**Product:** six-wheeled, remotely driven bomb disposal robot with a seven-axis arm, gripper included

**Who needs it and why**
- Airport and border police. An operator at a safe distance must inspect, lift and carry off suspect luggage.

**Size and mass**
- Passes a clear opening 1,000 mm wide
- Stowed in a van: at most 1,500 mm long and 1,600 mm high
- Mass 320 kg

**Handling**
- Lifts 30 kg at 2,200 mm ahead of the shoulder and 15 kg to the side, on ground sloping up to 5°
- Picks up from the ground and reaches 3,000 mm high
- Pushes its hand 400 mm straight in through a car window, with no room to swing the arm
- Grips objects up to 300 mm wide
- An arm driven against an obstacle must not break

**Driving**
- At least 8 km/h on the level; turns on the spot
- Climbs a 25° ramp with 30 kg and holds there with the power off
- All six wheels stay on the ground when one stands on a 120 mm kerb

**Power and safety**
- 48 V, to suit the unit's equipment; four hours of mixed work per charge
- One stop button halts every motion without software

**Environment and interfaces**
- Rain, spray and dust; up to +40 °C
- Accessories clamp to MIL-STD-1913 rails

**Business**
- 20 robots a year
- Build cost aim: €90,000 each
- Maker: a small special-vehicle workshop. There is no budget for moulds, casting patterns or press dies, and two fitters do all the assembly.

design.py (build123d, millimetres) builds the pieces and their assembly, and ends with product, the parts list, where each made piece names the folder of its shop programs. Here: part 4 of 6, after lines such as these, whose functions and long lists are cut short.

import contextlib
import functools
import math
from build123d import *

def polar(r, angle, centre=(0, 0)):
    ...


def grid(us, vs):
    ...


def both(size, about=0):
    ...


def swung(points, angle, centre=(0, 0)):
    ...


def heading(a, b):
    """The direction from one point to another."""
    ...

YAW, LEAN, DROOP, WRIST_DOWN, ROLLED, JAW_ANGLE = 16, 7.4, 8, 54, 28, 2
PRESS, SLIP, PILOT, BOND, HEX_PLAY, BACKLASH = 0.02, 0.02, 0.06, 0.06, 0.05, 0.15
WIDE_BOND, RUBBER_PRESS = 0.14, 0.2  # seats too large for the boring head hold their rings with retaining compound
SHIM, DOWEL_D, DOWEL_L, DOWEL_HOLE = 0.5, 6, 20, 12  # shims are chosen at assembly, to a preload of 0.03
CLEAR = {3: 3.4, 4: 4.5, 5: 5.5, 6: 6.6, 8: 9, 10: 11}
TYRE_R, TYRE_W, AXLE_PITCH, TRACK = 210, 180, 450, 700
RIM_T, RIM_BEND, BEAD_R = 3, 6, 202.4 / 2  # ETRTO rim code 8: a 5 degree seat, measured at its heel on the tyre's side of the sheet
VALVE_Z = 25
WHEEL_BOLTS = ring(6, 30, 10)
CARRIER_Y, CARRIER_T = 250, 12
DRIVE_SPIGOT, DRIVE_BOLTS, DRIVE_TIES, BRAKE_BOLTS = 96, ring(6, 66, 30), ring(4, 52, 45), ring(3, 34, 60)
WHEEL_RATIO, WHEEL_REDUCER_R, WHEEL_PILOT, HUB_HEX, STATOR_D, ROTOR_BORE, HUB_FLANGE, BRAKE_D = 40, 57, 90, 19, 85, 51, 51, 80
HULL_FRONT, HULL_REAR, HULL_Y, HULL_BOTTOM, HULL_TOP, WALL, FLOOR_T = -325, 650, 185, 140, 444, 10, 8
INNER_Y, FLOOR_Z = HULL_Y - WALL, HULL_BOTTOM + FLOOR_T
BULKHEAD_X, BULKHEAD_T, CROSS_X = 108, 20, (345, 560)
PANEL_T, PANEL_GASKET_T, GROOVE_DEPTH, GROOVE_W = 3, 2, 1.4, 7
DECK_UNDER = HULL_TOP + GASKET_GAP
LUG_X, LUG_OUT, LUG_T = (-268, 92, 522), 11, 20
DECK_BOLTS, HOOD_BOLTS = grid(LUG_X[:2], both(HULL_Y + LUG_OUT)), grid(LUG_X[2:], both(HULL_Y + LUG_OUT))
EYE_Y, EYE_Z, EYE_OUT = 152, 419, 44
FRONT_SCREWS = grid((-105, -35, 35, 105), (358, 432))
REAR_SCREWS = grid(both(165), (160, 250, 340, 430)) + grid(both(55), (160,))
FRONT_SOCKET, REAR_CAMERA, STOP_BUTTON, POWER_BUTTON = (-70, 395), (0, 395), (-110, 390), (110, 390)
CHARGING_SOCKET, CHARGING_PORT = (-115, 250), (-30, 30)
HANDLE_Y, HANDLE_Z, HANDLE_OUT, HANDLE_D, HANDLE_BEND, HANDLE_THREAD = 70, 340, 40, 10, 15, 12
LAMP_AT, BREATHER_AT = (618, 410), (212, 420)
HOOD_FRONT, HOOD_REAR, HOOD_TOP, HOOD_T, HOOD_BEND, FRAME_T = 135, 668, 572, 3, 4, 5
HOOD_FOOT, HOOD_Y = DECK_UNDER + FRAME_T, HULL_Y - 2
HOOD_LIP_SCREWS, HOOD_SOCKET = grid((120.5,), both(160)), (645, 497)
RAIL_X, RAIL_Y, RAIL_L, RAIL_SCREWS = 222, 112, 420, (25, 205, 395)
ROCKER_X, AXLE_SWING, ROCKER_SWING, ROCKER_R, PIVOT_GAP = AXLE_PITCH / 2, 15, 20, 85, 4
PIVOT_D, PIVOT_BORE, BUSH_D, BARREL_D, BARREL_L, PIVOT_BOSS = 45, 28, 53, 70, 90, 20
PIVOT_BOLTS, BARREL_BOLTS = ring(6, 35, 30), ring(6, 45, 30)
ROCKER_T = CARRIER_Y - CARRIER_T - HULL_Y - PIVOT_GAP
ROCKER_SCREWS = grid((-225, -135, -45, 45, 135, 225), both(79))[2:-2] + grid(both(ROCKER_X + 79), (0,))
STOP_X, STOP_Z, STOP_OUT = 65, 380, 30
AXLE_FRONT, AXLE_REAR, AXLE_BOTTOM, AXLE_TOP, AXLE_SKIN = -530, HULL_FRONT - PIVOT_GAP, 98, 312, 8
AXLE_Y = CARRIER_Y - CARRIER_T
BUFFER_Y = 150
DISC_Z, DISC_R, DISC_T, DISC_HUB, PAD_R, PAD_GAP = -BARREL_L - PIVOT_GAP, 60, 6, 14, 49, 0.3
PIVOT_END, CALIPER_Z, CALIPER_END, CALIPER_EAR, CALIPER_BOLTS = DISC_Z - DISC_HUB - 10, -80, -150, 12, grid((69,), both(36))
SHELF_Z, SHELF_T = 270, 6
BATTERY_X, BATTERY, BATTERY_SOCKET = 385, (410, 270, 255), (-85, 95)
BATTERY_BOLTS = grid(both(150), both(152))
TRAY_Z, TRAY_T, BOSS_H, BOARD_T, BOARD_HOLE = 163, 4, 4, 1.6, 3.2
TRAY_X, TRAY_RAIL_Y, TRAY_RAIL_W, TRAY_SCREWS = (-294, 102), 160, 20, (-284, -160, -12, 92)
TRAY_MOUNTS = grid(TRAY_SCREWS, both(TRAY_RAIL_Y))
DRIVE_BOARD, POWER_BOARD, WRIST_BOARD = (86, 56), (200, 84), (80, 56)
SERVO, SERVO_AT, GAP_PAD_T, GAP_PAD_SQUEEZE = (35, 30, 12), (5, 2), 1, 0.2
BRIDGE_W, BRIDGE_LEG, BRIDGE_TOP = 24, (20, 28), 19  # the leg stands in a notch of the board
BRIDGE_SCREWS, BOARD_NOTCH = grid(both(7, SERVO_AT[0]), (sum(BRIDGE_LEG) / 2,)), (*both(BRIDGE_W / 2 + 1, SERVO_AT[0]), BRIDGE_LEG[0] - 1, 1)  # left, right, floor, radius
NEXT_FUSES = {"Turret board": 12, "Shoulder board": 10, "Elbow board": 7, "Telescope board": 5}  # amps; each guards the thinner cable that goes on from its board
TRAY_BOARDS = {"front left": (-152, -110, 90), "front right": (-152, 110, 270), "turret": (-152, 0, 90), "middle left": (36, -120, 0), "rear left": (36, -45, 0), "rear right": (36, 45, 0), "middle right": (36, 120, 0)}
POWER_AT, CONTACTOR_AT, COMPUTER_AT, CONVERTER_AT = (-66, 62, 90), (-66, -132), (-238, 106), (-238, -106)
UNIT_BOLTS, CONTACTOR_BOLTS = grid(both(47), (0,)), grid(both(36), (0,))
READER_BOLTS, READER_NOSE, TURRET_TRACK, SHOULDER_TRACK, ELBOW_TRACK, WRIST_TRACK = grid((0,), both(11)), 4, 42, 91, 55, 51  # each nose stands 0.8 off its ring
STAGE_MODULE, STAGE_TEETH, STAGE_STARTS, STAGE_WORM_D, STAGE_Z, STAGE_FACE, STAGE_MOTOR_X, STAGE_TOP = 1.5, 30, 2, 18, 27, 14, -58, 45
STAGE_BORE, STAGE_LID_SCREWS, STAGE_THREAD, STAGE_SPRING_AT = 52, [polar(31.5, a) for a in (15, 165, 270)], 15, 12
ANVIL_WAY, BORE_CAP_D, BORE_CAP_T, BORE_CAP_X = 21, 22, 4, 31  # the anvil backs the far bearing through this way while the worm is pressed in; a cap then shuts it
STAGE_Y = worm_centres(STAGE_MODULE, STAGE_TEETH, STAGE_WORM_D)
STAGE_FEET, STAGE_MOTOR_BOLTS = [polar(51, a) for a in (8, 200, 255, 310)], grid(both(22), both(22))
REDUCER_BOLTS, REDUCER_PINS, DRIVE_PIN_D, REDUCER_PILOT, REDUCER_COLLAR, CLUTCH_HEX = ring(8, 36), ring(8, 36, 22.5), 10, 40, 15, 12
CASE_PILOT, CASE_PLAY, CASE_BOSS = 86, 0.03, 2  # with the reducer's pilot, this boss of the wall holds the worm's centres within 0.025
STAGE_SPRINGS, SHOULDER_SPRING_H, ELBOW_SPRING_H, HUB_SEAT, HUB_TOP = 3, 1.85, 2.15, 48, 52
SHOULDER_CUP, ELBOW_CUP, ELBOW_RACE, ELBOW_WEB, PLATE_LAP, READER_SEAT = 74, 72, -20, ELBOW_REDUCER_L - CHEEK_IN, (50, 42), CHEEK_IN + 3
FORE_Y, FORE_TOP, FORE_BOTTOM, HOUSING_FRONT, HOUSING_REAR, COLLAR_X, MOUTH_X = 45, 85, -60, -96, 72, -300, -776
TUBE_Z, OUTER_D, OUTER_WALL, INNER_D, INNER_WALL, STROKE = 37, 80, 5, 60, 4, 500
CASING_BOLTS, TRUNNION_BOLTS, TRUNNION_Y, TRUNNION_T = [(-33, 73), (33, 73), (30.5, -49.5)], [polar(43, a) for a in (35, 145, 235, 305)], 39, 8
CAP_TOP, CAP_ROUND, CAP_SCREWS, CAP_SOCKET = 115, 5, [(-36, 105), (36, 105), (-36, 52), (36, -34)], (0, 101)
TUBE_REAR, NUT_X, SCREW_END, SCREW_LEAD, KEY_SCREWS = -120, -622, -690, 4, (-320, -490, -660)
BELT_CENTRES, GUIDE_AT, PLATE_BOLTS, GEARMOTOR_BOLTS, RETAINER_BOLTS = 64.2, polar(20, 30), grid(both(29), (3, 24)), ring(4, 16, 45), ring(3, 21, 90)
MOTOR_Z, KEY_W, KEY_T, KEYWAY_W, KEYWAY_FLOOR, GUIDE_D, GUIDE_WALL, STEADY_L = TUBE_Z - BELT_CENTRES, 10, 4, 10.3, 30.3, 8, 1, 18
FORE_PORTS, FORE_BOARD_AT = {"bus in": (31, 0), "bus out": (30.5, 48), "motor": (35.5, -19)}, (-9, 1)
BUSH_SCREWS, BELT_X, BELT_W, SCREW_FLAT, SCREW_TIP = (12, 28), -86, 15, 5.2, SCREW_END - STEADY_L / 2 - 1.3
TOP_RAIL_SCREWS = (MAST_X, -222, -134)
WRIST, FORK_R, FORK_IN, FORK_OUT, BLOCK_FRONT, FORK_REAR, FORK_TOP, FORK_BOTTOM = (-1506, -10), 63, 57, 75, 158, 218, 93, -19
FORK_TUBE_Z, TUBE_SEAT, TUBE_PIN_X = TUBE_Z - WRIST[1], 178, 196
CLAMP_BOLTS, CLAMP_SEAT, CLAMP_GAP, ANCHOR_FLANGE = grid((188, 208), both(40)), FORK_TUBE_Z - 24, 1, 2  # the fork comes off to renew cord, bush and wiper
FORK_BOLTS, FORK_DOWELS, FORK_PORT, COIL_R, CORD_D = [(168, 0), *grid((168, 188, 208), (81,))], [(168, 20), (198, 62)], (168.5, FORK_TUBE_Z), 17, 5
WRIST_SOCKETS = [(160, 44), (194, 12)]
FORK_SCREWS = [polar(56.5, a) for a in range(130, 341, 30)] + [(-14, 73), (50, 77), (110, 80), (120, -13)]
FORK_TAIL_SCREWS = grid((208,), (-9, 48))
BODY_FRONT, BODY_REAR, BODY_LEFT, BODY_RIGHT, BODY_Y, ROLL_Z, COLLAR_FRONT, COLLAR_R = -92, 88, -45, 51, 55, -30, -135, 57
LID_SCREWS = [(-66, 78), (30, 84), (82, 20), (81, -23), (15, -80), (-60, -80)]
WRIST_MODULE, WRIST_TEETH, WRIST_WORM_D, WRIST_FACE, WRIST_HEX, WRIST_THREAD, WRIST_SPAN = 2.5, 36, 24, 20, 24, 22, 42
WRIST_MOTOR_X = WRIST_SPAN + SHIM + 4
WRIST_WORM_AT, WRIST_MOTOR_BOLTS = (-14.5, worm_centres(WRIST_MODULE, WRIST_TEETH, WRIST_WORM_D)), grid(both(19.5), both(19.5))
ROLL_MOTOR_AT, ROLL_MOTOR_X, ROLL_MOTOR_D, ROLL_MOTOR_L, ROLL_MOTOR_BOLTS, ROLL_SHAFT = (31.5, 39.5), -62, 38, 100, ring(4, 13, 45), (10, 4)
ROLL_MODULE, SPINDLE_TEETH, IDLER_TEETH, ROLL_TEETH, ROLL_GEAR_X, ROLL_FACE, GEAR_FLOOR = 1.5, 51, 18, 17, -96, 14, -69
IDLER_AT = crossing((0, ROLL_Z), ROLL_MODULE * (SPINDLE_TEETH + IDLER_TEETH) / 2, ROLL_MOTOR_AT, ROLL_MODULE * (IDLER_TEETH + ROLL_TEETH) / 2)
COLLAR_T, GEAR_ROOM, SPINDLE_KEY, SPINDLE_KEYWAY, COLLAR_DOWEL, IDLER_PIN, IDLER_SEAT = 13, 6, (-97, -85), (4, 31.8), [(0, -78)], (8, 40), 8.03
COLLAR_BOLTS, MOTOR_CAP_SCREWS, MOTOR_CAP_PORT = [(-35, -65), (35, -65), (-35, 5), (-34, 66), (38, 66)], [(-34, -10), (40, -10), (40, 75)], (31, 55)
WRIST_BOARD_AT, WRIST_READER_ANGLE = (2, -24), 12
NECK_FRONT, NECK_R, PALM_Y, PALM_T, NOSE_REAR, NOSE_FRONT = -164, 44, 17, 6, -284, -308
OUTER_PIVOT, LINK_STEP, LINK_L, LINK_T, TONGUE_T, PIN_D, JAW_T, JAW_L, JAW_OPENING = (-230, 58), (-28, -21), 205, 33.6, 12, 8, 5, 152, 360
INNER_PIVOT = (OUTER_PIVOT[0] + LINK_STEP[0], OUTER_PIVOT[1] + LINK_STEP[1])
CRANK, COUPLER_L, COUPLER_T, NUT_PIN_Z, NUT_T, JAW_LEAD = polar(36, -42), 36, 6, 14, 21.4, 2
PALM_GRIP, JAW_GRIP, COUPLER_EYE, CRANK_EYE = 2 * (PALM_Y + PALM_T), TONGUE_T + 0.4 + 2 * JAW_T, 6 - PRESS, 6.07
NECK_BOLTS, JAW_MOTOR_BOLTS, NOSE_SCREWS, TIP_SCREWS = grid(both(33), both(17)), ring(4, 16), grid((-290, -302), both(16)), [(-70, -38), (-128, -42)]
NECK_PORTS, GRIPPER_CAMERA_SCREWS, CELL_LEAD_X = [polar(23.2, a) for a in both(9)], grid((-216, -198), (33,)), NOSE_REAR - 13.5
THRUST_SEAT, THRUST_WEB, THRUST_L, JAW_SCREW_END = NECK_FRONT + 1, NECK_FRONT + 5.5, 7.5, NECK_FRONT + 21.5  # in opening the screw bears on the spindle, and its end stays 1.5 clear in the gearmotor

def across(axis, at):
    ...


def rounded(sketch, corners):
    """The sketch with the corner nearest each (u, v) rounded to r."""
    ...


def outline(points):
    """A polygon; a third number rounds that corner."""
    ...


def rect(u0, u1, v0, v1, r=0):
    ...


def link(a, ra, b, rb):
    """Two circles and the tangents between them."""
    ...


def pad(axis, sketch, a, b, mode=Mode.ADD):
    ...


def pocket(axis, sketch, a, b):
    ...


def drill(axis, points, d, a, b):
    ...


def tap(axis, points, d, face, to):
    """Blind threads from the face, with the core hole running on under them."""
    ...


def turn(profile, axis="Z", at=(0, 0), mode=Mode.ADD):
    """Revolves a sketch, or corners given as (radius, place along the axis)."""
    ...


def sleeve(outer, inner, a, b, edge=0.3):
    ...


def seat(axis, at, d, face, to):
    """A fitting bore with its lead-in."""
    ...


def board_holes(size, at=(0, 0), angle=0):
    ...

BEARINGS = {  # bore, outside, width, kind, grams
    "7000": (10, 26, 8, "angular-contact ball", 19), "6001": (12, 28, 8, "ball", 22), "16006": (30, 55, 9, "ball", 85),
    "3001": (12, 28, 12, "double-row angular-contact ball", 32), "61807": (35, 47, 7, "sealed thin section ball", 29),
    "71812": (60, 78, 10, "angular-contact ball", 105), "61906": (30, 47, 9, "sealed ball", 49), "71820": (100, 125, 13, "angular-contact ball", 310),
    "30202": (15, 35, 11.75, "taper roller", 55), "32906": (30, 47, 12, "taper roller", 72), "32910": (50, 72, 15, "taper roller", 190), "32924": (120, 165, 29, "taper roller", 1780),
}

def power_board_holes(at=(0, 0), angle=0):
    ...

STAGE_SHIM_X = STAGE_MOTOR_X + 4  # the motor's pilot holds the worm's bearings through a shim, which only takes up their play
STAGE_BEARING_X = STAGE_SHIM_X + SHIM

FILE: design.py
@functools.cache
def make_jaw_screw():
    with BuildPart() as part:
        tip, journal, neck, shoulder = 3 - SLIP / 2, 4 + PRESS / 2, NOSE_REAR - 17, THRUST_SEAT - THRUST_L
        turn([(0, NOSE_FRONT + 0.5), (tip, NOSE_FRONT + 0.5, 0.5), (tip, neck), (journal, neck, 0.3), (journal, NOSE_REAR - 2), (6, NOSE_REAR - 2), (6, shoulder), (journal, shoulder),
              (journal, THRUST_SEAT), (4, THRUST_SEAT + 1), (4, JAW_SCREW_END, 0.5), (0, JAW_SCREW_END)], "X")
        pocket("X", rect(3, 6, -6, 6), NECK_FRONT + 5, JAW_SCREW_END)
    return part.part


@functools.cache
def make_thrust_race():
    with BuildPart() as part:
        sleeve(21, 8.3, 0, 2.75)
    return part.part


@functools.cache
def make_thrust_cage():
    with BuildPart() as part:
        turn([(4, 2.8), (10.5, 2.8), (10.5, 7.5, 0.3), (4, 7.5)])
    return part.part


@functools.cache
def make_palm_plate():
    with BuildPart() as part:
        x, z = OUTER_PIVOT
        side = [(NECK_FRONT, 30), (NECK_FRONT - 14, 46, 10), (x + 6, z + 14, 12), (x - 14, z + 10, 12), (-272, 36, 10), (-280, 22, 10), (NOSE_FRONT, 22, 5)]
        pad("Y", outline(side + [(p[0], -p[1], *p[2:]) for p in side[::-1]]), PALM_Y, PALM_Y + PALM_T)
        pad("Y", rect(NECK_FRONT - 8, NECK_FRONT, -24, 24), PALM_Y, 40)
        drill("Y", [(u, way * v) for u, v in (OUTER_PIVOT, INNER_PIVOT) for way in both(1)], PIN_D, PALM_Y, 40)
        drill("Y", NOSE_SCREWS, CLEAR[4], PALM_Y, 40)
        drill("Y", [(CELL_LEAD_X, 0)], PIN_D, PALM_Y, 40)
        drill("Y", [(u, way * v) for u, v in GRIPPER_CAMERA_SCREWS for way in both(1)], 3, PALM_Y, 40)
        drill("X", NECK_BOLTS[2:], CLEAR[6], NECK_FRONT - 8, NECK_FRONT)
        pocket("Y", outline([(NECK_FRONT + 1, -7), (NECK_FRONT + 1, 7), (NECK_FRONT - 26, 7, 6), (NECK_FRONT - 26, -7, 6)]), PALM_Y, 40)
    return part.part


@functools.cache
def make_nose_block():
    with BuildPart() as part:
        pad("X", rect(-PALM_Y, PALM_Y, -21, 21), NOSE_FRONT, NOSE_REAR)
        seat("X", (0, 0), 21.4, NOSE_REAR, NOSE_REAR - 17.5)
        drill("X", [(0, 0)], 8, NOSE_FRONT, NOSE_REAR)
        pocket("X", rect(0, PALM_Y, -3, 3), CELL_LEAD_X - 2, NOSE_REAR)  # the load cell's lead goes down this slot
        for way in both(1):
            tap("Y", NOSE_SCREWS, 4, way * PALM_Y, way * (PALM_Y - 9))
    return part.part


@functools.cache
def make_load_cell():
    with BuildPart() as part:
        sleeve(21.2, 9, 0, 8)
    return part.part


@functools.cache
def make_lead_sleeve():
    with BuildPart() as part:
        sleeve(PIN_D + RUBBER_PRESS, 2.2, 0, PALM_T)
    return part.part


@functools.cache
def make_jaw_nut():
    with BuildPart() as part:
        pad("Y", rect(-7, 14, -21, 21, 5), *both(NUT_T / 2))
        pad("Y", rect(-7, 14, -5, 5), *both(PALM_Y - 0.1))
        drill("X", [(0, 0)], 12, -7, 14)
        drill("Y", grid((0,), both(NUT_PIN_Z)), CRANK_EYE, *both(NUT_T / 2))
    return part.part


@functools.cache
def make_coupler():
    with BuildPart() as part:
        pad("Y", link((0, 0), 7, (COUPLER_L, 0), 7), *both(COUPLER_T / 2))
        drill("Y", grid((0, COUPLER_L), (0,)), COUPLER_EYE, *both(COUPLER_T / 2))
    return part.part


def jaw_link(half):
    pad("Y", link((-LINK_L, 0), half, (0, 0), half), *both(LINK_T / 2))
    for way in both(1):
        pocket("Y", rect(-LINK_L - 20, 46 - LINK_L, -20, 20), way * TONGUE_T / 2, way * LINK_T)


@functools.cache
def make_outer_link():
    with BuildPart() as part:
        jaw_link(10)
        pad("Y", rounded(link((0, 0), 10, CRANK, 8) + rect(-30, 0, -10, 0), [(-3.6, -10, 10)]), *both(NUT_T / 2))
        drill("Y", grid((0, -LINK_L), (0,)), PIN_D, *both(LINK_T))
        drill("Y", [CRANK], CRANK_EYE, *both(LINK_T))
    return part.part


@functools.cache
def make_inner_link():
    with BuildPart() as part:
        jaw_link(9)
        drill("Y", grid((0, -LINK_L), (0,)), PIN_D, *both(LINK_T))
    return part.part


def clevis_pin(grip):
    r = (PIN_D - 0.04) / 2
    turn([(0, 2.5), (5.5, 2.5, 0.8), (5.5, 0), (r, 0), (r, -grip - 0.1), (3, -grip - 0.1), (3, -grip - 1), (r, -grip - 1), (r, -grip - 3, 0.5), (0, -grip - 3)])


@functools.cache
def make_palm_pin():
    with BuildPart() as part:
        clevis_pin(PALM_GRIP)
    return part.part


@functools.cache
def make_jaw_pin():
    with BuildPart() as part:
        clevis_pin(JAW_GRIP)
    return part.part


@functools.cache
def make_jaw_plate():
    with BuildPart() as part:
        pad("Y", outline([(11, 11, 10), (-14, 11, 20), (2 - JAW_L, -38, 4), (2 - JAW_L, -49.8), (-48, -49.8, 10), (11, -8, 10)]), *both(JAW_T / 2))
        drill("Y", [(0, 0), LINK_STEP], PIN_D, *both(JAW_T))
        drill("Y", TIP_SCREWS, CLEAR[5], *both(JAW_T))
    return part.part


@functools.cache
def make_jaw_tip():
    with BuildPart() as part:
        face = 3 - OUTER_PIVOT[1]
        pad("Z", rect(-JAW_L, -30, -20, 20, 4), face, face + 5)
        pad("Z", rect(-138, -58, *both(TONGUE_T / 2 + 0.2), 2), face, -35)
        pad("Z", rect(-100, -58, *both(TONGUE_T / 2 + 0.2), 2), face, -30)
        drill("Y", TIP_SCREWS, CLEAR[5], -7, 7)
    return part.part


@functools.cache
def make_jaw_pad():
    with BuildPart() as part:
        pad("Z", rect(-JAW_L, -30, -20, 20, 4), 0, 3)
    return part.part


@functools.cache
def make_gripper_camera():
    with BuildPart() as part:
        face = PALM_Y + PALM_T
        pad("Y", rect(-222, -192, 26, 50, 3), face, face + 5)
        pad("X", rect(face + 5, face + 29, 42, 76, 4), -246, -196)
        drill("X", grid((face + 17,), (51, 67)), 12, -246, -244)
        drill("Y", GRIPPER_CAMERA_SCREWS, CLEAR[3], face, face + 5)
    return part.part


# The build: where each copy lies, what it moves with, what holds it, and the order of work.
# Screws go in with threadlocker, which also seals the threads that run through a wall; machined flanges get liquid sealant.
# The seams of the lower arm's trough, back and plates get a bead of polyurethane sealant. The M10 screws are of class 10.9.

PLACES, BODIES, JOINS, JOINTS, COUPLES, DRIVES, STOPS, LOOPS, BENCHES, TIES, AT = {}, {"hull": []}, [], [], [], [], [], [], [[]], {}, {}
UP, DOWN, BACK, FORWARD, RIGHT, LEFT = (0, 0, 1), (0, 0, -1), (1, 0, 0), (-1, 0, 0), (0, 1, 0), (0, -1, 0)
FACING = {UP: Rot(), DOWN: Rot(180, 0, 0), LEFT: Rot(90, 0, 0), RIGHT: Rot(-90, 0, 0), BACK: Location(Plane.YZ), FORWARD: Rot(0, 0, 180) * Location(Plane.YZ)}
ORDER, TYRES = BENCHES[0], []
# These are screwed together on a mandrel before painting, their dowel holes are drilled and reamed through both, and they stay a marked set.
REAMED_TOGETHER = [[host, f"{side} {piece}"] for host, piece in (("Turret base", "turret side"), ("Fork block", "fork cheek")) for side in ("Left", "Right")]


def against(way):
    return tuple(-v for v in way)

class Site:
    """A frame on a body."""

    def __init__(self, body, place):
        self.body, self.place = body, place

    def at(self, x=0, y=0, z=0, facing=UP, spin=0):
        return self.moved(Pos(x, y, z) * FACING[facing] * Rot(0, 0, spin))

    def moved(self, by):
        return Site(self.body, self.place * by)

    def point(self, x=0, y=0, z=0):
        return [round(v, 6) for v in (self.place * Pos(x, y, z)).position]

    def way(self, way=UP):
        return [round(v, 9) for v in (self.place * Pos(*way)).position - self.place.position]

    def copy(self, piece):
        PLACES.setdefault(piece, []).append(self.place)
        name = f"{piece}-{len(PLACES[piece])}"
        BODIES.setdefault(self.body, []).append(name)
        AT[name] = self
        return name

    def step(self, names, way=UP, travel=150):
        """The way is the one that the copies come from, or a list of moves from their place outward."""
        how = {"path": [self.way(move) for move in way]} if isinstance(way, list) else {"from": self.way(way), "travel": travel}
        BENCHES[-1].append({"put": names, **(how if BENCHES[-1] else {})})

    def put(self, piece, way=UP, travel=150, **joined):
        name = self.copy(piece)
        self.step([name], way, travel)
        for how, others in joined.items():
            JOINS.extend([name, other, how] for other in ([others] if isinstance(others, str) else others))
        return name

    def row(self, piece, points, face, way, travel):
        plane = across("X" if way[0] else "Y" if way[1] else "Z", face)
        names = [self.at(*plane.from_local_coords(p), way).copy(piece) for p in points]
        self.step(names, way, travel)
        return names

    def screws(self, piece, points, face, way=UP, well=0):
        """Screws whose heads bear at that face, down a well of that depth, and look that way."""
        return self.row(piece, points, face, way, int(piece.rpartition("x")[2]) + 2 + well)

    def dowels(self, points, face, way, host, travel=30):
        """Pins that stand half on each side of that face."""
        plane = across("X" if way[0] else "Y" if way[1] else "Z", face)
        for p in points:
            self.at(*plane.from_local_coords(p), way).at(z=-DOWEL_L / 2).put("Dowel", UP, travel, press=host)

    def spring_pins(self, piece, points, face, way, hosts):
        """Driven in flush with that face, once the screws hold the flange."""
        JOINS.extend([pin, host, "press"] for pin in self.row(piece, points, face, way, 26) for host in hosts)

    def joint(self, name, way=UP, kind="hinge", **more):
        """A joint at this frame's origin; gives the same frame on the body that it moves."""
        JOINTS.append({"name": name, "type": kind, "on": self.body, "moves": name, "at": self.point(), "axis": self.way(way), **more})
        return Site(name, self.place)

    def on(self, other):
        return Site(other.body, self.place)

    def bearing(self, number, shaft, way=UP, travel=60, in_seat=None, on_shaft=None):
        outer, inner = self.copy(f"Bearing {number} outer ring"), self.on(shaft).copy(f"Bearing {number} inner ring")
        self.step([outer, inner], way, travel)
        if in_seat:
            JOINS.append([outer, in_seat, "glue" if BEARINGS[number][1] > 100 else "press"])
        if on_shaft:
            JOINS.append([inner, on_shaft, "press"])
        return inner

    def unit(self, fixed, moving, way=UP, travel=100):
        """A bought unit with its moving parts, each on its own body."""
        names = [self.copy(fixed)] + [self.on(site).copy(piece) for piece, site in moving.items()]
        self.step(names, way, travel)
        return names

    def board(self, piece, holes):
        name = self.put(piece, UP, 70)
        self.screws("Cap screw M3x6", holes, BOARD_T)
        return name

    def servo_board(self, axis):
        """A board with its servo module, and the heat bridge, whose foot is bedded in thermal paste."""
        piece, module = (f"{axis.title()} board", "Servo module") if f"{axis.title()} board" in NEXT_FUSES else ("Drive board", "Wheel servo module")
        with bench(f"{axis} board", self, UP, 70):
            BOARDS[axis] = self.put(piece)
            self.at(*SERVO_AT, BOARD_T).put(module, solder=BOARDS[axis])
        self.screws("Cap screw M3x6", board_holes(DRIVE_BOARD), BOARD_T)
        with bench(f"{axis} heat bridge", self, UP, 70):
            self.at(*SERVO_AT, BOARD_T + SERVO[2] - GAP_PAD_SQUEEZE).put("Gap pad", DOWN, 30, glue=self.put("Heat bridge"))
        self.screws("Cap screw M3x30", BRIDGE_SCREWS, BRIDGE_TOP)

    def reader(self):
        name = self.put("Read head", UP, 70)
        self.screws("Cap screw M3x6", READER_BOLTS, 3)
        return name

    def panel_part(self, piece, wall, nut_way=UP):
        name = self.put(piece, UP, 50)
        self.at(z=-wall, facing=DOWN).put("Panel nut", nut_way, 35)
        return name

    def tie(self, name, host, lift=7, at_once=False):
        """A bonded saddle; the bundle runs along its y. Where a cover follows, the tie is drawn at once."""
        mount = self.put("Tie mount", UP, 15, glue=host)
        TIES[name] = {"tie": mount, "at": self.point(z=lift), "along": self.way(RIGHT), **({"after": mount} if at_once else {})}


@contextlib.contextmanager
def bench(name, site, way=UP, travel=200):
    """What is built aside, and then put in from that way."""
    BENCHES.append([])
    yield
    steps = BENCHES.pop()
    BENCHES[-1].append({"group": name, "steps": steps})
    site.step(["@" + name], way, travel)


def drive(joint, by, rated, peak, speed, brake=True):
    DRIVES.append({"joint": joint, "by": list(by), "rated": rated, "peak": peak, "speed": speed, "brake": brake})


def couple(follows, driver, between, **how):
    COUPLES.append({"follows": follows.body, "drive": driver.body, "between": between, **how})


def fit_wheel_drive(name, s):
    wheel, rotor = s.joint(f"{name} wheel"), s.joint(f"{name} rotor")
    with bench(f"{name} drive", s):
        housing = s.put("Motor housing")
        s.at(z=-38).bearing("6001", rotor, in_seat=housing)
        stator = s.put("Wheel stator", glue=housing)
        with bench(f"{name} rotor", s):
            magnets = rotor.put("Wheel rotor", glue=rotor.put("Rotor shaft"))
        brake, _ = s.unit("Wheel brake", {"Wheel brake hub": rotor}, DOWN)
        s.screws("Cap screw M4x16", BRAKE_BOLTS, -49, DOWN)
        _, fast, slow = s.unit("Wheel reducer", {"Wheel reducer input": rotor, "Wheel reducer output": wheel})
        with bench(f"{name} hub", s):
            hub = s.put("Hub housing")
            s.at(z=67).bearing("32906", wheel, in_seat=hub)
            s.at(z=61, facing=DOWN).bearing("32906", wheel, in_seat=hub)
            s.at(z=80).put("Seal 35x47x6", press=hub)
            wheel.put("Hub shaft")
            wheel.at(z=49, facing=DOWN).put("Locknut M30")
        s.screws("Cap screw M5x50", DRIVE_TIES, HUB_FLANGE)
    s.screws("Cap screw M8x20", DRIVE_BOLTS, 8)
    couple(rotor, wheel, [fast, slow], ratio=WHEEL_RATIO, unit=True)
    drive(wheel.body, (stator, magnets), 65, 90, 750)  # 0.083 N m an amp x 40 x 0.94: 21 A, and 29 A at the peak; with the load a slope of 30 degrees takes 63 N m, a turn on the spot 77; the brake holds 160
    WHEELS[name] = (wheel, stator, brake)


def fit_wheel(name):
    middle = WHEELS[name][0].at(z=TRACK / 2 - CARRIER_Y)
    with bench(f"{name} wheel", middle):
        outer = middle.put("Outer rim")
        inner = middle.at(facing=DOWN, spin=-20).put("Inner rim", weld=outer)  # TIG, round the well
        middle.at(82.25 - 0.05, 0, VALVE_Z, FORWARD).put("Valve", UP, 20, press=outer)  # its bulb is pulled through the rim
        TYRES.append([middle.body, middle.put("Tyre", UP, 200, press=[outer, inner])])  # levered over the flange and seated by its air
    middle.screws("Flange bolt M8x16", WHEEL_BOLTS, RIM_T)


def fit_pivot_housing(name, s):
    with bench(f"{name} pivot", s, DOWN, 85):
        housing = s.put("Pivot housing")
        for end in (s, s.at(z=-BARREL_L, facing=DOWN)):  # the room between the bushes is packed with grease
            end.put("Pivot bush", press=housing)
            end.put("Pivot O-ring", UP, 20)
    s.screws("Cap screw M8x20", BARREL_BOLTS, -22, DOWN, 80)


def fit_pivot_shaft(s):
    s.put("Pivot shaft", UP, 330)
    s.screws("Cap screw M8x25", PIVOT_BOLTS, PIVOT_GAP + PIVOT_BOSS + 8)


def close_pivot(s):
    s.at(z=DISC_Z).put("Brake disc", DOWN, 30)
    s.at(z=DISC_Z - DISC_HUB, facing=DOWN).put("Locknut M35", UP, 20)


def fit_pivot_brake(pivot, way=0):
    """It holds the pivot at any angle while the arm works. A rocker's goes in through the battery shelf."""
    mount = CALIPERS[pivot]
    piston = mount.at(PAD_R, 0, DISC_Z - DISC_T).joint(f"{pivot} lock", UP, "slide", range=[0, PAD_GAP])
    parts = [mount.copy("Pivot brake"), mount.on(piston).copy("Pivot brake pad")]
    bolts = [mount.at(*at, CALIPER_Z - CALIPER_EAR, DOWN).copy("Cap screw M10x30") for at in CALIPER_BOLTS]
    HULL.step(parts, [(28, 0, 0), (0, -42 * way, 0), (-75, 0, 0), (0, 0, 320)] if way else UP, 220)
    HULL.step(bolts, [(0, -60 * way, 0), (-75, 0, 0), (0, 0, 320)] if way else BACK, 32)
    drive(piston.body, parts, 12000, 16000, 1)  # 2 x 0.38 x 16 kN x 49 mm: 590 N m, against 400


def flank(s, way, x, y, z):
    """A frame on the left (-1) or right (1) whose z looks outward and whose y looks up."""
    return s.at(x, way * y, z, spin=90 + 90 * way).at(facing=LEFT)


def build_hull():
    """All TIG-welded."""
    floor = HULL.put("Hull floor")
    for y in both(TRAY_RAIL_Y):
        HULL.at(y=y).put("Tray rail", weld=floor)
    left = HULL.at(y=-HULL_Y).put("Hull side", LEFT, weld=floor)
    right = HULL.at(y=INNER_Y).put("Hull side", RIGHT, weld=floor)
    tub = [floor, left, right]
    front = HULL.put("Hull front", UP, 320, weld=tub)
    HULL.put("Hull rear", UP, 320, weld=tub)
    main = HULL.put("Main bulkhead", UP, 320, weld=tub)
    for x in CROSS_X:
        HULL.at(x).put("Low bulkhead", UP, 320, weld=tub)
    CALIPERS["axle"] = HULL.at(HULL_FRONT, 0, TYRE_R, FORWARD, 90)
    CALIPERS.update({f"{side} rocker": flank(HULL, way, ROCKER_X, HULL_Y, TYRE_R).at(spin=90 + 90 * way) for way, side in SIDES})
    for mount, wall in zip(CALIPERS.values(), (front, left, right)):
        mount.put("Caliper bracket", DOWN, 40, weld=wall)
    HULL.put("Battery shelf", UP, 200, weld=[left, right])
    for way, side in ((-1, left), (1, right)):
        for x in LUG_X:
            HULL.at(x, way * HULL_Y, DECK_UNDER, spin=90 - 90 * way).put("Hull lug", RIGHT, 40, weld=side)
        HULL.at(HULL_FRONT, way * EYE_Y, EYE_Z).put("Tow eye", FORWARD, 40, weld=front)
        for end in both(1):
            BOSSES[way, end] = flank(HULL, way, ROCKER_X, HULL_Y, STOP_Z).at(end * STOP_X, spin=end * ROCKER_SWING)
            BOSSES[way, end].put("Stop boss", UP, 40, weld=side)
    for name, y in (("middle left", -62), ("rear left", -30), ("rear right", 30), ("middle right", 62)):
        HULL.at(BULKHEAD_X + BULKHEAD_T / 2, y, 168, spin=90).tie(f"{name} sill", main, 8.3)
    for name, x in (("trunk rear", 570), ("trunk middle", 380), ("trunk front", 190)):
        HULL.at(x, INNER_Y, 370, LEFT, 90).tie(name, right, 9)
    HULL.at(BULKHEAD_X + BULKHEAD_T / 2, 155, 350, LEFT, 90).tie("trunk end", main, 9)


def fit_electronics():
    with bench("electronics", HULL, UP, 320):  # bedded on its rails in thermal paste: with all wheels at 21 A the modules stand 37 K over the outside air
        HULL.put("Electronics tray")
        tray = HULL.at(z=TRAY_Z + TRAY_T)
        for name, (x, y, angle) in TRAY_BOARDS.items():
            tray.at(x, y, BOSS_H, spin=angle).servo_board(name)
        BOARDS["power"] = tray.at(*POWER_AT[:2], BOSS_H, spin=POWER_AT[2]).board("Power board", power_board_holes())
        for piece, at, bolts in (("Computer", COMPUTER_AT, UNIT_BOLTS), ("Converter", CONVERTER_AT, UNIT_BOLTS), ("Contactor", CONTACTOR_AT, CONTACTOR_BOLTS)):
            tray.at(*at).put(piece)
            tray.at(*at).screws("Cap screw M4x8", bolts, 3)
    HULL.screws("Cap screw M6x16", TRAY_MOUNTS, TRAY_Z + TRAY_T)


def fit_axle():
    pivot = HULL.at(HULL_FRONT, 0, TYRE_R, FORWARD)
    fit_pivot_housing("axle", pivot)
    buffers = [pivot.at(y).put("Axle buffer", UP, 30) for y in both(BUFFER_Y)]
    swing = pivot.joint("axle", range=list(both(AXLE_SWING)))
    axle = HULL.on(swing)
    with bench("axle", pivot):
        back = axle.put("Axle back")  # the box is TIG-welded
        ends = [axle.at(y=y).put("Axle end", way, weld=back) for y, way in ((-CARRIER_Y, LEFT), (AXLE_Y, RIGHT))]
        skins = [axle.at(z=z).put("Axle skin", way, weld=ends + [back]) for z, way in ((AXLE_BOTTOM - AXLE_SKIN, DOWN), (AXLE_TOP, UP))]
        axle.put("Axle frame", FORWARD, weld=ends + skins)
        fit_pivot_shaft(swing)
        for way, side in SIDES:
            fit_wheel_drive(f"front {side}", flank(axle, way, -AXLE_PITCH, CARRIER_Y, TYRE_R).at(spin=90 + 90 * way))
            axle.at(AXLE_REAR - PIVOT_BOSS, way * 130, TYRE_R, FORWARD, 90).tie(f"front {side}", back, 8.3)
    close_pivot(swing)
    STOPS.extend({"joint": "axle", "at": end, "between": [back, buffers[0]]} for end in both(AXLE_SWING))
    return axle


def fit_rocker(way, side):
    pivot = flank(HULL, way, ROCKER_X, HULL_Y, TYRE_R)
    fit_pivot_housing(f"{side} rocker", pivot)
    rocker = pivot.joint(f"{side} rocker", range=list(both(ROCKER_SWING)))
    with bench(f"{side} rocker", pivot):
        beam = rocker.at(z=PIVOT_GAP).put("Rocker")
        fit_pivot_shaft(rocker)
        lid = rocker.at(z=PIVOT_GAP + ROCKER_T)
        with bench(f"{side} rocker plate", lid):
            plate = lid.put("Rocker plate")
            for end in both(1):
                name = ("middle " if end == way else "rear ") + side
                fit_wheel_drive(name, lid.at(end * ROCKER_X, 0, CARRIER_T, spin=90 + 90 * end))
                lid.at(end * 85, 0, 0, DOWN, 90).tie(name, plate, 8.3, at_once=True)
        lid.screws("Cap screw M6x25", ROCKER_SCREWS, CARRIER_T)
    close_pivot(rocker)
    reach = swung([(STOP_X, STOP_Z - TYRE_R)], -ROCKER_SWING)[0][1] - ROCKER_R
    for end in both(1):
        buffer = BOSSES[way, end].at(0, -reach, STOP_OUT, RIGHT).copy("Rocker buffer")
        first = next(k for k, step in enumerate(ORDER) if step.get("group") == f"{side} rocker")
        ORDER.insert(first, {"put": [buffer], "from": AT[buffer].way(DOWN), "travel": 70})
        STOPS.append({"joint": rocker.body, "at": end * ROCKER_SWING, "between": [beam, buffer]})


def fit_panels():
    for way, _ in SIDES:
        flank(HULL, way, LAMP_AT[0], HULL_Y, LAMP_AT[1]).put("Marker lamp", UP, 40)
        flank(HULL, way, BREATHER_AT[0], HULL_Y, BREATHER_AT[1]).put("Breather" if way < 0 else "Blanking plug", UP, 70)
    with bench("front panel", HULL, FORWARD, 100):
        HULL.put("Front gasket", BACK, 20, glue=HULL.put("Front panel"))
        HULL.at(HULL_FRONT - PANEL_T, *FRONT_SOCKET, FORWARD).panel_part("Accessory socket", PANEL_T)
        HULL.at(HULL_FRONT - 21, *FRONT_SOCKET, FORWARD).put("Socket lid")
    HULL.screws("Button screw M5x12", FRONT_SCREWS, HULL_FRONT - PANEL_T, FORWARD)
    with bench("rear panel", HULL, BACK, 100):
        HULL.put("Rear gasket", FORWARD, 20, glue=HULL.put("Rear panel"))
        for piece, at in (("Rear camera", REAR_CAMERA), ("Stop button", STOP_BUTTON), ("Power button", POWER_BUTTON), ("Charging socket", CHARGING_SOCKET)):
            HULL.at(HULL_REAR + PANEL_T, *at, BACK).panel_part(piece, PANEL_T)
        HULL.at(HULL_REAR + 21, *CHARGING_SOCKET, BACK).put("Socket lid")
        HULL.at(HULL_REAR + PANEL_T, 0, HANDLE_Z, BACK).put("Rear handle")
        HULL.screws("Button screw M5x12", grid(both(HANDLE_Y), (HANDLE_Z,)), HULL_REAR, FORWARD)
    HULL.screws("Button screw M5x12", REAR_SCREWS, HULL_REAR + PANEL_T, BACK)


def fit_hood():
    shelf = HULL.at(BATTERY_X, 0, SHELF_Z + SHELF_T)
    shelf.put("Battery", UP, 200)
    shelf.screws("Cap screw M6x12", BATTERY_BOLTS, 6)  # with a 350 mm key
    HULL.step([HULL.at(x, y, HULL_TOP).copy("Hood spacer") for x, y in HOOD_LIP_SCREWS], UP, 10)
    with bench("hood", HULL):
        frame = HULL.put("Hood frame")  # TIG-welded
        hood = HULL.put("Hood", weld=frame)
        for x, way in ((HOOD_FRONT, FORWARD), (HOOD_REAR - HOOD_T, BACK)):
            HULL.at(x).put("Hood end", way, 40, weld=[frame, hood])
        for y in both(RAIL_Y):
            HULL.at(RAIL_X, y, HOOD_TOP).put("Hood rail")
            HULL.at(RAIL_X, y).screws("Button screw M4x10", grid(RAIL_SCREWS, (0,)), HOOD_TOP - HOOD_T, DOWN)
        socket = HULL.at(HOOD_SOCKET[0], -HOOD_Y - HOOD_T / 2, HOOD_SOCKET[1], LEFT)
        socket.at(44, 0, 14, BACK).put("Socket cap", UP, 30, press=socket.panel_part("Angled socket", HOOD_T, [(0, 0, 35), (-50, 0, 0), (0, 80, 0)]))
    HULL.screws("Cap screw M8x25", HOOD_BOLTS, HOOD_FOOT)
    HULL.screws("Cap screw M5x16", HOOD_LIP_SCREWS, HOOD_FOOT)


def fit_worm(s, shaft, worm, number, near, far_ring, lead):
    """The worm brings its near bearing, and is screwed through the wheel's teeth into the far one, whose inner ring stands on an anvil that reaches in from behind."""
    with bench(shaft.body, s, DOWN, 110):
        name = shaft.put(worm)
        s.at(z=near).bearing(number, shaft, DOWN, on_shaft=name)
    BENCHES[-1][-1].update(lead=lead, at=s.point())
    JOINS.append([far_ring, name, "press"])
    return name


def fit_clutch(s, cone, spring, spring_at, count=1, high=0):
    """Pressure cone and disc springs, stacked along z from the wheel's middle."""
    s.put(cone, UP, 90)
    for k in range(count):
        facing = DOWN if k % 2 else UP
        s.at(z=spring_at + (k + k % 2) * high, facing=facing).put(spring, facing, 90)


def fit_worm_stage(s, wall, link_site, slow, rated, peak, speed):
    """Worm, clutch and motor on the wall that carries a joint's reducer. The closed case holds synthetic fluid grease."""
    # the stretched arm with 30 kg puts 15.4 N m on the shoulder's wheel: 260 MPa on flanks that bear 520
    spring, high = ("Stage disc spring", SHOULDER_SPRING_H) if link_site.body == "shoulder" else ("Elbow disc spring", ELBOW_SPRING_H)
    s.screws("Cap screw M8x16", REDUCER_BOLTS, CASE_BOSS)
    s.spring_pins("Drive pin", REDUCER_PINS, CASE_BOSS, UP, [wall, f"{link_site.body.title()} reducer-1"])
    axis = s.moved(Location(Plane((0, STAGE_Y, STAGE_Z), LEFT, BACK)))
    fast = axis.joint(f"{link_site.body} worm")
    slow.put("Clutch hub")
    with bench(f"{link_site.body} worm case", s):
        case = s.put("Worm case")
        far_ring = axis.at(z=27, facing=DOWN).bearing("7000", fast, UP, 100)
        wheel = slow.at(z=STAGE_Z, spin=90).put("Stage wheel")
        worm = fit_worm(axis, fast, "Stage worm", "7000", STAGE_BEARING_X, far_ring, math.pi * STAGE_MODULE * STAGE_STARTS)
        axis.at(z=STAGE_SHIM_X).put("Shim 19x26", DOWN, 60)
        axis.at(z=BORE_CAP_X).put("Bore cap", UP, 30, press=case)
        motor = axis.at(z=STAGE_MOTOR_X).unit("Stage motor", {"Stage motor shaft": fast}, DOWN)
        axis.screws("Cap screw M4x12", STAGE_MOTOR_BOLTS, STAGE_MOTOR_X - 6, DOWN)
    s.screws("Cap screw M5x50", STAGE_FEET, STAGE_TOP)
    fit_clutch(slow.at(z=STAGE_Z), "Stage cone", spring, STAGE_SPRING_AT, STAGE_SPRINGS, high)
    slow.at(z=STAGE_Z + STAGE_SPRING_AT + STAGE_SPRINGS * high).put("Locknut M20")
    slow.at(z=HUB_SEAT).put("Hub washer")
    slow.screws("Button screw M5x12", [(0, 0)], HUB_SEAT + 1)
    s.at(z=STAGE_TOP).put("Worm case lid")
    s.screws("Button screw M4x10", STAGE_LID_SCREWS, STAGE_TOP + 3)
    couple(fast, slow, [worm, wheel], ratio=STAGE_TEETH / STAGE_STARTS)
    drive(link_site.body, motor, rated, peak, speed)


def nut_pin_x(angle):
    """Where the jaw nut's pins stand when the links are swung out by that angle."""
    x, z = swung([CRANK], -angle, OUTER_PIVOT)[0]
    return x - math.sqrt(COUPLER_L**2 - (z - NUT_PIN_Z) ** 2)


def fit_pin(s, piece, grip):
    s.at(0, -grip / 2, 0, LEFT).put(piece, UP, 70)
    s.at(0, grip / 2 + 0.15, 0, RIGHT, 90).put("Pin clip", FORWARD, 12, snap=f"{piece}-{len(PLACES[piece])}")


def fit_finger(side, palm, nut):
    """One parallelogram with its jaw and couplers."""
    outer = palm.at(OUTER_PIVOT[0], 0, OUTER_PIVOT[1]).joint(f"{side} outer link", RIGHT).moved(Rot(0, JAW_ANGLE, 0))
    inner = palm.at(INNER_PIVOT[0], 0, INNER_PIVOT[1]).joint(f"{side} inner link", RIGHT).moved(Rot(0, JAW_ANGLE, 0))
    jaw = outer.at(-LINK_L).moved(Rot(0, -JAW_ANGLE, 0)).joint(f"{side} jaw", RIGHT)
    pin = palm.on(nut).at(nut_pin_x(JAW_ANGLE), 0, NUT_PIN_Z)
    crank = outer.at(CRANK[0], 0, CRANK[1])
    rise = math.degrees(math.asin((swung([CRANK], -JAW_ANGLE, OUTER_PIVOT)[0][1] - NUT_PIN_Z) / COUPLER_L))
    coupler = pin.joint(f"{side} coupler", RIGHT).moved(Rot(0, -rise, 0))
    with bench(f"{side} finger", palm):
        outer.put("Outer link")
        with bench(f"{side} jaw", jaw, FORWARD):
            tip = jaw.put("Jaw tip")
            jaw.at(z=-OUTER_PIVOT[1]).put("Jaw pad", DOWN, glue=tip)
            for way in both(1):
                jaw.at(y=way * (JAW_GRIP - JAW_T) / 2).put("Jaw plate", (0, way, 0))
            jaw.screws("Button screw M5x30", TIP_SCREWS, -JAW_GRIP / 2, LEFT)
            for x, z in TIP_SCREWS:
                jaw.at(x, JAW_GRIP / 2, z, RIGHT).put("Tip nut", UP, 30)
        inner.put("Inner link", (1, 0, -1), 80)
        for x, z in ((0, 0), LINK_STEP):
            fit_pin(jaw.at(x, 0, z), "Jaw pin", JAW_GRIP)
        plates = [coupler.at(y=way * (NUT_T + COUPLER_T + 0.2) / 2).put("Coupler", (0, way, 0), 40) for way in both(1)]
        crank.on(coupler).at(y=16, facing=LEFT).put("Coupler pin", UP, 50, press=plates)
    coupler.at(y=16, facing=LEFT).put("Coupler pin", UP, 50, press=plates)
    LOOPS.append({"between": [coupler.body, outer.body], "at": crank.point(), "axis": palm.way(RIGHT)})
    LOOPS.append({"between": [jaw.body, inner.body], "at": inner.point(-LINK_L), "axis": palm.way(RIGHT)})


def fit_gripper(palm, screw):
    wide = math.degrees(math.asin(JAW_OPENING / 2 / LINK_L))
    nut = palm.at(nut_pin_x(JAW_ANGLE)).joint("jaws", FORWARD, "slide", range=[round(nut_pin_x(JAW_ANGLE) - nut_pin_x(a), 2) for a in (0, wide)])
    halves = {"upper": palm, "lower": palm.at(facing=DOWN)}
    with bench("gripper", palm, FORWARD):
        bronze = nut.put("Jaw nut")
        couple(screw, nut, [screw.put("Jaw screw", FORWARD), bronze], ratio=360 / JAW_LEAD)
        with bench("nose", palm, FORWARD, 40):
            nose = palm.put("Nose block")
            palm.at(NOSE_FRONT, facing=BACK).put("Plain bush", DOWN, 20, press=nose)
            palm.at(NOSE_REAR - 17.5, facing=BACK).put("Load cell")
            _, cage = palm.at(NOSE_REAR - 9.5, facing=BACK).unit("Thrust race", {"Thrust cage": screw})
        _, rear_cage = palm.at(THRUST_SEAT, facing=FORWARD).unit("Thrust race", {"Thrust cage": screw}, DOWN)
        JOINS.extend([each, "Jaw screw-1", "press"] for each in (cage, rear_cage))
        for side, half in halves.items():
            fit_finger(side, half, nut)
        for half in halves.values():
            half.put("Palm plate", RIGHT)
            half.screws("Button screw M4x12", NOSE_SCREWS, PALM_Y + PALM_T, RIGHT)
        palm.at(CELL_LEAD_X, PALM_Y, 0, RIGHT).put("Lead sleeve", UP, 20, press="Palm plate-1")
        for x, z in (OUTER_PIVOT, INNER_PIVOT):
            for way in both(1):
                fit_pin(palm.at(x, 0, way * z), "Palm pin", PALM_GRIP)
    palm.screws("Cap screw M6x20", NECK_BOLTS, NECK_FRONT - 8, FORWARD)
    palm.put("Gripper camera", RIGHT)
    palm.screws("Cap screw M3x10", GRIPPER_CAMERA_SCREWS, PALM_Y + PALM_T + 5, RIGHT)


def meshing(angle, count, other, toward):
    """Where a tooth stands on the gear that lies in that direction from one with a tooth at that angle."""
    return toward + 180 - (angle - toward) * count / other + 180 / other


def build_wrist(fork, hand):
    body = hand.put("Wrist body")
    hand.at(y=10, facing=LEFT).bearing("16006", fork, UP, 80, in_seat=body)
    axis = hand.moved(Location(Plane((0, *WRIST_WORM_AT), DOWN, FORWARD)))
    fast = axis.joint("wrist worm")
    far_ring = axis.at(z=WRIST_SPAN, facing=DOWN).bearing("30202", fast, UP, 140)
    fork.put("Wrist shaft", LEFT)
    stack = fork.at(y=WRIST_WORM_AT[0], facing=LEFT)
    wheel = stack.at(spin=90 + WRIST_DOWN).put("Wrist wheel")
    worm = fit_worm(axis, fast, "Wrist worm", "30202", -WRIST_SPAN, far_ring, math.pi * WRIST_MODULE)
    axis.at(z=-WRIST_SPAN - SHIM).put("Shim 25x35", DOWN, 60)
    motor = axis.at(z=-WRIST_MOTOR_X).unit("Wrist motor", {"Wrist motor shaft": fast}, DOWN)
    axis.screws("Cap screw M4x12", WRIST_MOTOR_BOLTS, -WRIST_MOTOR_X - 6, DOWN)
    fit_clutch(stack, "Wrist cone", "Wrist disc spring", 15.5)
    couple(fast, hand, [worm, wheel], ratio=-WRIST_TEETH)  # at 240 N m the flanks bear 470 MPa of 520, and the roots shear at 64 MPa of 100
    drive("wrist", motor, 240, 340, 20)  # 0.57 N m x 900 x 0.47; held level, 30 kg take 170 and 50 kg 270; the clutch slips at the peak
    stack.at(z=WRIST_FACE / 2 + 10.2).put("Locknut M35")
    lid = hand.put("Gear lid", LEFT)
    hand.screws("Countersunk screw M4x20", LID_SCREWS, -BODY_Y, LEFT)
    hand.at(y=-47, facing=LEFT).bearing("61906", fork, in_seat=lid)

    line = hand.at(z=ROLL_Z)
    palm = line.joint("jaw roll", BACK).moved(Rot(ROLLED, 0, 0))
    screw = palm.joint("jaw screw", BACK)
    face = hand.at(ROLL_MOTOR_X, *ROLL_MOTOR_AT, FORWARD)
    idler_angle = meshing(90 + ROLLED, SPINDLE_TEETH, IDLER_TEETH, heading((0, ROLL_Z), IDLER_AT))
    pinion = face.joint("roll motor", DOWN).at(spin=180 - meshing(idler_angle, IDLER_TEETH, ROLL_TEETH, heading(IDLER_AT, ROLL_MOTOR_AT)))
    idler = hand.at(ROLL_GEAR_X, *IDLER_AT, BACK, idler_angle).joint("roll idler")
    motor = [face.copy("Roll motor"), pinion.copy("Roll motor shaft")]
    hand.step(motor, [(2.5, 0, 0), (0, 2, 0), (32.5, 0, 0), (0, 60, 0)])
    face.screws("Cap screw M3x12", ROLL_MOTOR_BOLTS, 7)
    small = pinion.at(z=ROLL_MOTOR_X - ROLL_GEAR_X).put("Roll pinion", glue=motor[1])
    hand.dowels(COLLAR_DOWEL, BODY_FRONT, FORWARD, body)  # with the idler's pin it locates the collar
    with bench("roll spindle", hand, FORWARD):
        collar = hand.put("Roll collar")
        line.at(-117, facing=FORWARD).bearing("71812", palm, in_seat=collar)
        line.at(-110, facing=BACK).bearing("71812", palm, in_seat=collar)
        hand.at(BODY_FRONT - GEAR_ROOM, *ROLL_MOTOR_AT, FORWARD).put("Pinion bush", DOWN, 20, press=collar)  # carries the far end of the pinion
        hand.at(BODY_FRONT - COLLAR_T, *IDLER_AT, BACK).put("Idler pin", UP, 20, press=collar)
        line.at(-129, facing=FORWARD).put("Seal 65x78x6", press=collar)
        spindle = palm.put("Roll spindle", FORWARD)
        palm.put("Spindle key", [(0, 0, 3), (40, 0, 0)])
        large = palm.at(ROLL_GEAR_X, facing=BACK, spin=90).put("Spindle gear")
        with bench("roll idler", hand, BACK, 50):
            middle = idler.put("Roll idler")
            idler.put("Idler bush", DOWN, 30, press=middle)
        palm.at(ROLL_GEAR_X + ROLL_FACE, facing=BACK).put("Locknut M60")
        drive("jaws", palm.at(NECK_FRONT + 8, facing=FORWARD, spin=180).unit("Jaw motor", {"Jaw motor shaft": screw}, DOWN), 5500, 9500, 4)  # at the nut: 0.29 N m x 24, lead 2, 0.26 in all; 800 N at the pads at the peak
        palm.screws("Cap screw M3x10", JAW_MOTOR_BOLTS, NECK_FRONT + 3.5, FORWARD)
        fit_gripper(palm, screw)
        JOINS.append([line.unit("Slip ring", {"Slip ring rotor": palm}, BACK)[1], spindle, "glue"])  # it shuts the spindle once the gripper is wired
    couple(idler, palm, [middle, large], ratio=-SPINDLE_TEETH / IDLER_TEETH)
    couple(pinion, idler, [small, middle], ratio=-IDLER_TEETH / ROLL_TEETH)
    drive("jaw roll", motor, 42, 55, 60)  # 0.22 N m x 300 x 0.65; 210 MPa at the roots of the hardened teeth at the peak
    for at in COLLAR_BOLTS:  # the gripper is rolled aside for each
        hand.screws("Cap screw M5x20", [at], BODY_FRONT - 8, FORWARD, 36)
    BOARDS["wrist"] = hand.at(WRIST_BOARD_AT[0], 14 + BOSS_H, WRIST_BOARD_AT[1], RIGHT).board("Wrist board", board_holes(WRIST_BOARD))
    hand.put("Motor cap", BACK)
    hand.screws("Cap screw M4x12", MOTOR_CAP_SCREWS, BODY_REAR + 6, BACK, 36)
    with bench("board lid", hand, RIGHT):
        hand.put("Board lid")
        x, z = polar(WRIST_TRACK, WRIST_READER_ANGLE)
        READERS["wrist"] = hand.at(x, BODY_RIGHT, z, LEFT, WRIST_READER_ANGLE).reader()
    hand.screws("Countersunk screw M4x12", LID_SCREWS, BODY_Y, RIGHT)


def fit_fork(fork):
    hand = fork.joint("wrist", RIGHT, range=[WRIST_DOWN - 110, WRIST_DOWN + 110]).moved(Rot(0, -WRIST_DOWN, 0))
    mouth = fork.at(TUBE_SEAT, 0, FORK_TUBE_Z, BACK)
    with bench("cord anchor", mouth, DOWN, 20):  # threaded on the cord's front tail
        mouth.at(z=-1).put("Cord grommet", DOWN, 20, press=mouth.put("Cord anchor"))
    block = fork.put("Fork block", FORWARD, clamp="Sliding tube-1")
    fork.put("Fork clamp", DOWN, 60, clamp="Sliding tube-1")
    fork.screws("Cap screw M8x40", CLAMP_BOLTS, CLAMP_SEAT, DOWN, 34)
    for way in both(1):
        fork.dowels(FORK_DOWELS, way * FORK_IN, (0, way, 0), block)
    fork.at(TUBE_PIN_X, 0, FORK_BOTTOM + 8, DOWN).put("Fork knob", UP, 20, press=fork.screws("Cap screw M8x30", [(TUBE_PIN_X, 0)], FORK_BOTTOM + 8, DOWN))
    with bench("right fork cheek", fork, RIGHT):
        right = fork.put("Right fork cheek")
        fork.at(y=FORK_IN + 7, facing=LEFT).bearing("61807", hand, in_seat=right)
        fork.at(y=FORK_IN, facing=LEFT).put("Wrist sensor ring", glue=right)
        fork.at(110, FORK_IN + 9, 49, RIGHT, 90).tie("fork", right, 6)
    fork.screws("Cap screw M8x25", FORK_BOLTS, FORK_IN + 9, RIGHT)
    with bench("wrist", fork, LEFT):
        build_wrist(fork, hand)
    fork.put("Left fork cheek", LEFT)
    fork.screws("Cap screw M8x25", FORK_BOLTS, -FORK_IN - 9, LEFT)
    fork.at(y=-FORK_OUT, facing=LEFT).put("Wrist cap")
    fork.screws("Cap screw M8x20", [(0, 0)], -FORK_OUT - 6, LEFT)
    for way, side in SIDES:
        fork.put(f"{side.title()} fork cover", (0, way, 0))
        fork.screws("Button screw M4x10", FORK_SCREWS, way * (FORK_OUT + 3), (0, way, 0))
        fork.screws("Button screw M4x16", FORK_TAIL_SCREWS, way * (FORK_OUT + 11), (0, way, 0))
    for (x, z), plug in zip(WRIST_SOCKETS, ("Blanking plug", "Screw plug")):
        fork.at(x, -FORK_OUT - 11, z, LEFT).put(plug)

def build_forearm(fore, arm):
    line = fore.at(z=TUBE_Z)
    slide = line.joint("telescope", FORWARD, "slide", range=[-STROKE, 0])
    screw = line.joint("telescope screw", BACK)
    face = fore.at(-104, 0, MOTOR_Z, BACK)
    pinion = face.joint("telescope motor")
    housing = fore.put("Elbow housing")
    fore.at(y=ELBOW_RACE, facing=LEFT).bearing("71820", arm, in_seat=housing)
    fore.at(y=12 - FORE_Y, facing=LEFT).put("Seal 105x125x12", press=housing)
    with bench("telescope drive", fore, FORWARD):
        block = fore.put("Screw block")
        line.at(-104, facing=FORWARD).bearing("3001", screw, in_seat=block)
        motor = face.unit("Telescope motor", {"Telescope motor shaft": pinion}, DOWN)
        face.screws("Cap screw M3x10", GEARMOTOR_BOLTS, 4.5)
        line.at(-116).put("Bearing retainer", FORWARD)
        line.screws("Button screw M4x10", RETAINER_BOLTS, -119, FORWARD)
        spindle = screw.put("Telescope screw", FORWARD)
        with bench("belt and pulleys", fore, BACK, 60):
            large = screw.at(BELT_X, facing=FORWARD).put("Screw pulley")
            small = pinion.at(z=BELT_X + 104).put("Telescope motor pulley", glue=motor[1])
            loop = line.at(BELT_X, facing=BACK, spin=-90).copy("Telescope belt")
            BENCHES[-1].append({"put": [loop], "in_place": "wound"})  # looped over the two loose pulleys
        screw.at(BELT_X + 9, facing=BACK).put("Locknut M12")
        couple(pinion, screw, [small, large], belt=loop)
        guide = line.at(0, *GUIDE_AT).put("Cord guide", FORWARD, glue=block)
    fore.screws("Cap screw M5x16", PLATE_BOLTS, -104, FORWARD)
    with bench("casing", fore, FORWARD, 640):
        casing = fore.put("Forearm casing")
        with bench("outer tube", fore, FORWARD, 260):
            tube = line.put("Outer tube")
            line.at(z=-math.sqrt((OUTER_D / 2 - OUTER_WALL) ** 2 - (KEY_W / 2) ** 2)).put("Tube key", BACK, 600, glue=tube)  # bedded in epoxy from end to end
            line.step([line.at(x, 0, -OUTER_D / 2, DOWN).copy("Washer M4") for x in KEY_SCREWS], DOWN, 10)
            line.screws("Button screw M4x10", grid(KEY_SCREWS, (0,)), -OUTER_D / 2 - 0.8, DOWN)
            line.at(COLLAR_X, facing=FORWARD).put("Tube collar", DOWN, 220, glue=tube)
    JOINS.append([tube, casing, "glue"])
    fore.screws("Cap screw M8x80", CASING_BOLTS, HOUSING_FRONT + 64, BACK)
    fore.at(z=FORE_TOP).put("Top rail")
    fore.screws("Cap screw M6x16", grid(TOP_RAIL_SCREWS, (0,)), FORE_TOP + 4)
    with bench("sliding tube", fore, FORWARD):
        nut = slide.at(NUT_X).put("Telescope nut")
        BENCHES[-1].append({"put": [slide.at(NUT_X).copy("Guide ring")], "in_place": "wound"})  # tape, which bears 2.3 MPa with the tube right out
        slide.put("Sliding tube", FORWARD, glue=nut)
        for way in both(1):
            slide.screws("Button screw M5x12", [(NUT_X - 42, 0)], way * INNER_D / 2, (0, way, 0))
    with bench("steady", fore, FORWARD, 660):  # it brings the coiled cord, whose rear tail a draw wire pulls up the guide
        steady = line.at(SCREW_END - 1).put("Screw steady", press=guide)
        line.at(SCREW_END - 1 - STEADY_L, *GUIDE_AT, BACK).put("Cord grommet", DOWN, press=steady)
    screw.at(SCREW_TIP, facing=FORWARD).put("End washer", UP, 660)  # with the tube run right in
    screw.screws("Button screw M5x12", [(0, 0)], SCREW_TIP - 1.2, FORWARD, 640)
    bush = line.at(MOUTH_X, facing=FORWARD, spin=-90).put("Mouth bush", UP, 620)
    line.at(MOUTH_X).screws("Button screw M5x8", grid(BUSH_SCREWS, (0,)), -OUTER_D / 2, DOWN)  # their tips pin the bush
    line.at(MOUTH_X - 1, facing=FORWARD).put("Seal 60x70x4", UP, 620, press=bush)
    couple(screw, slide, [spindle, nut], ratio=360 / SCREW_LEAD)
    drive("telescope", motor, 1800, 2400, 28)  # 0.48 N m x 7, lead 4, 0.35 in all; level and right out with 30 kg, the guides drag with 1500 N
    fit_fork(fore.on(slide).at(WRIST[0], 0, WRIST[1]))
    port = fore.at(HOUSING_REAR, *FORE_PORTS["bus in"], BACK)
    TIES["elbow port"] = {"by": port.put("Split grommet", press=housing), "at": port.point(z=-5), "along": port.way()}
    fore.at(HOUSING_REAR + BOSS_H, *FORE_BOARD_AT, BACK, -90).servo_board("telescope")
    fore.at(HOUSING_REAR - 6, *CAP_SOCKET, FORWARD).panel_part("Accessory socket", 6)
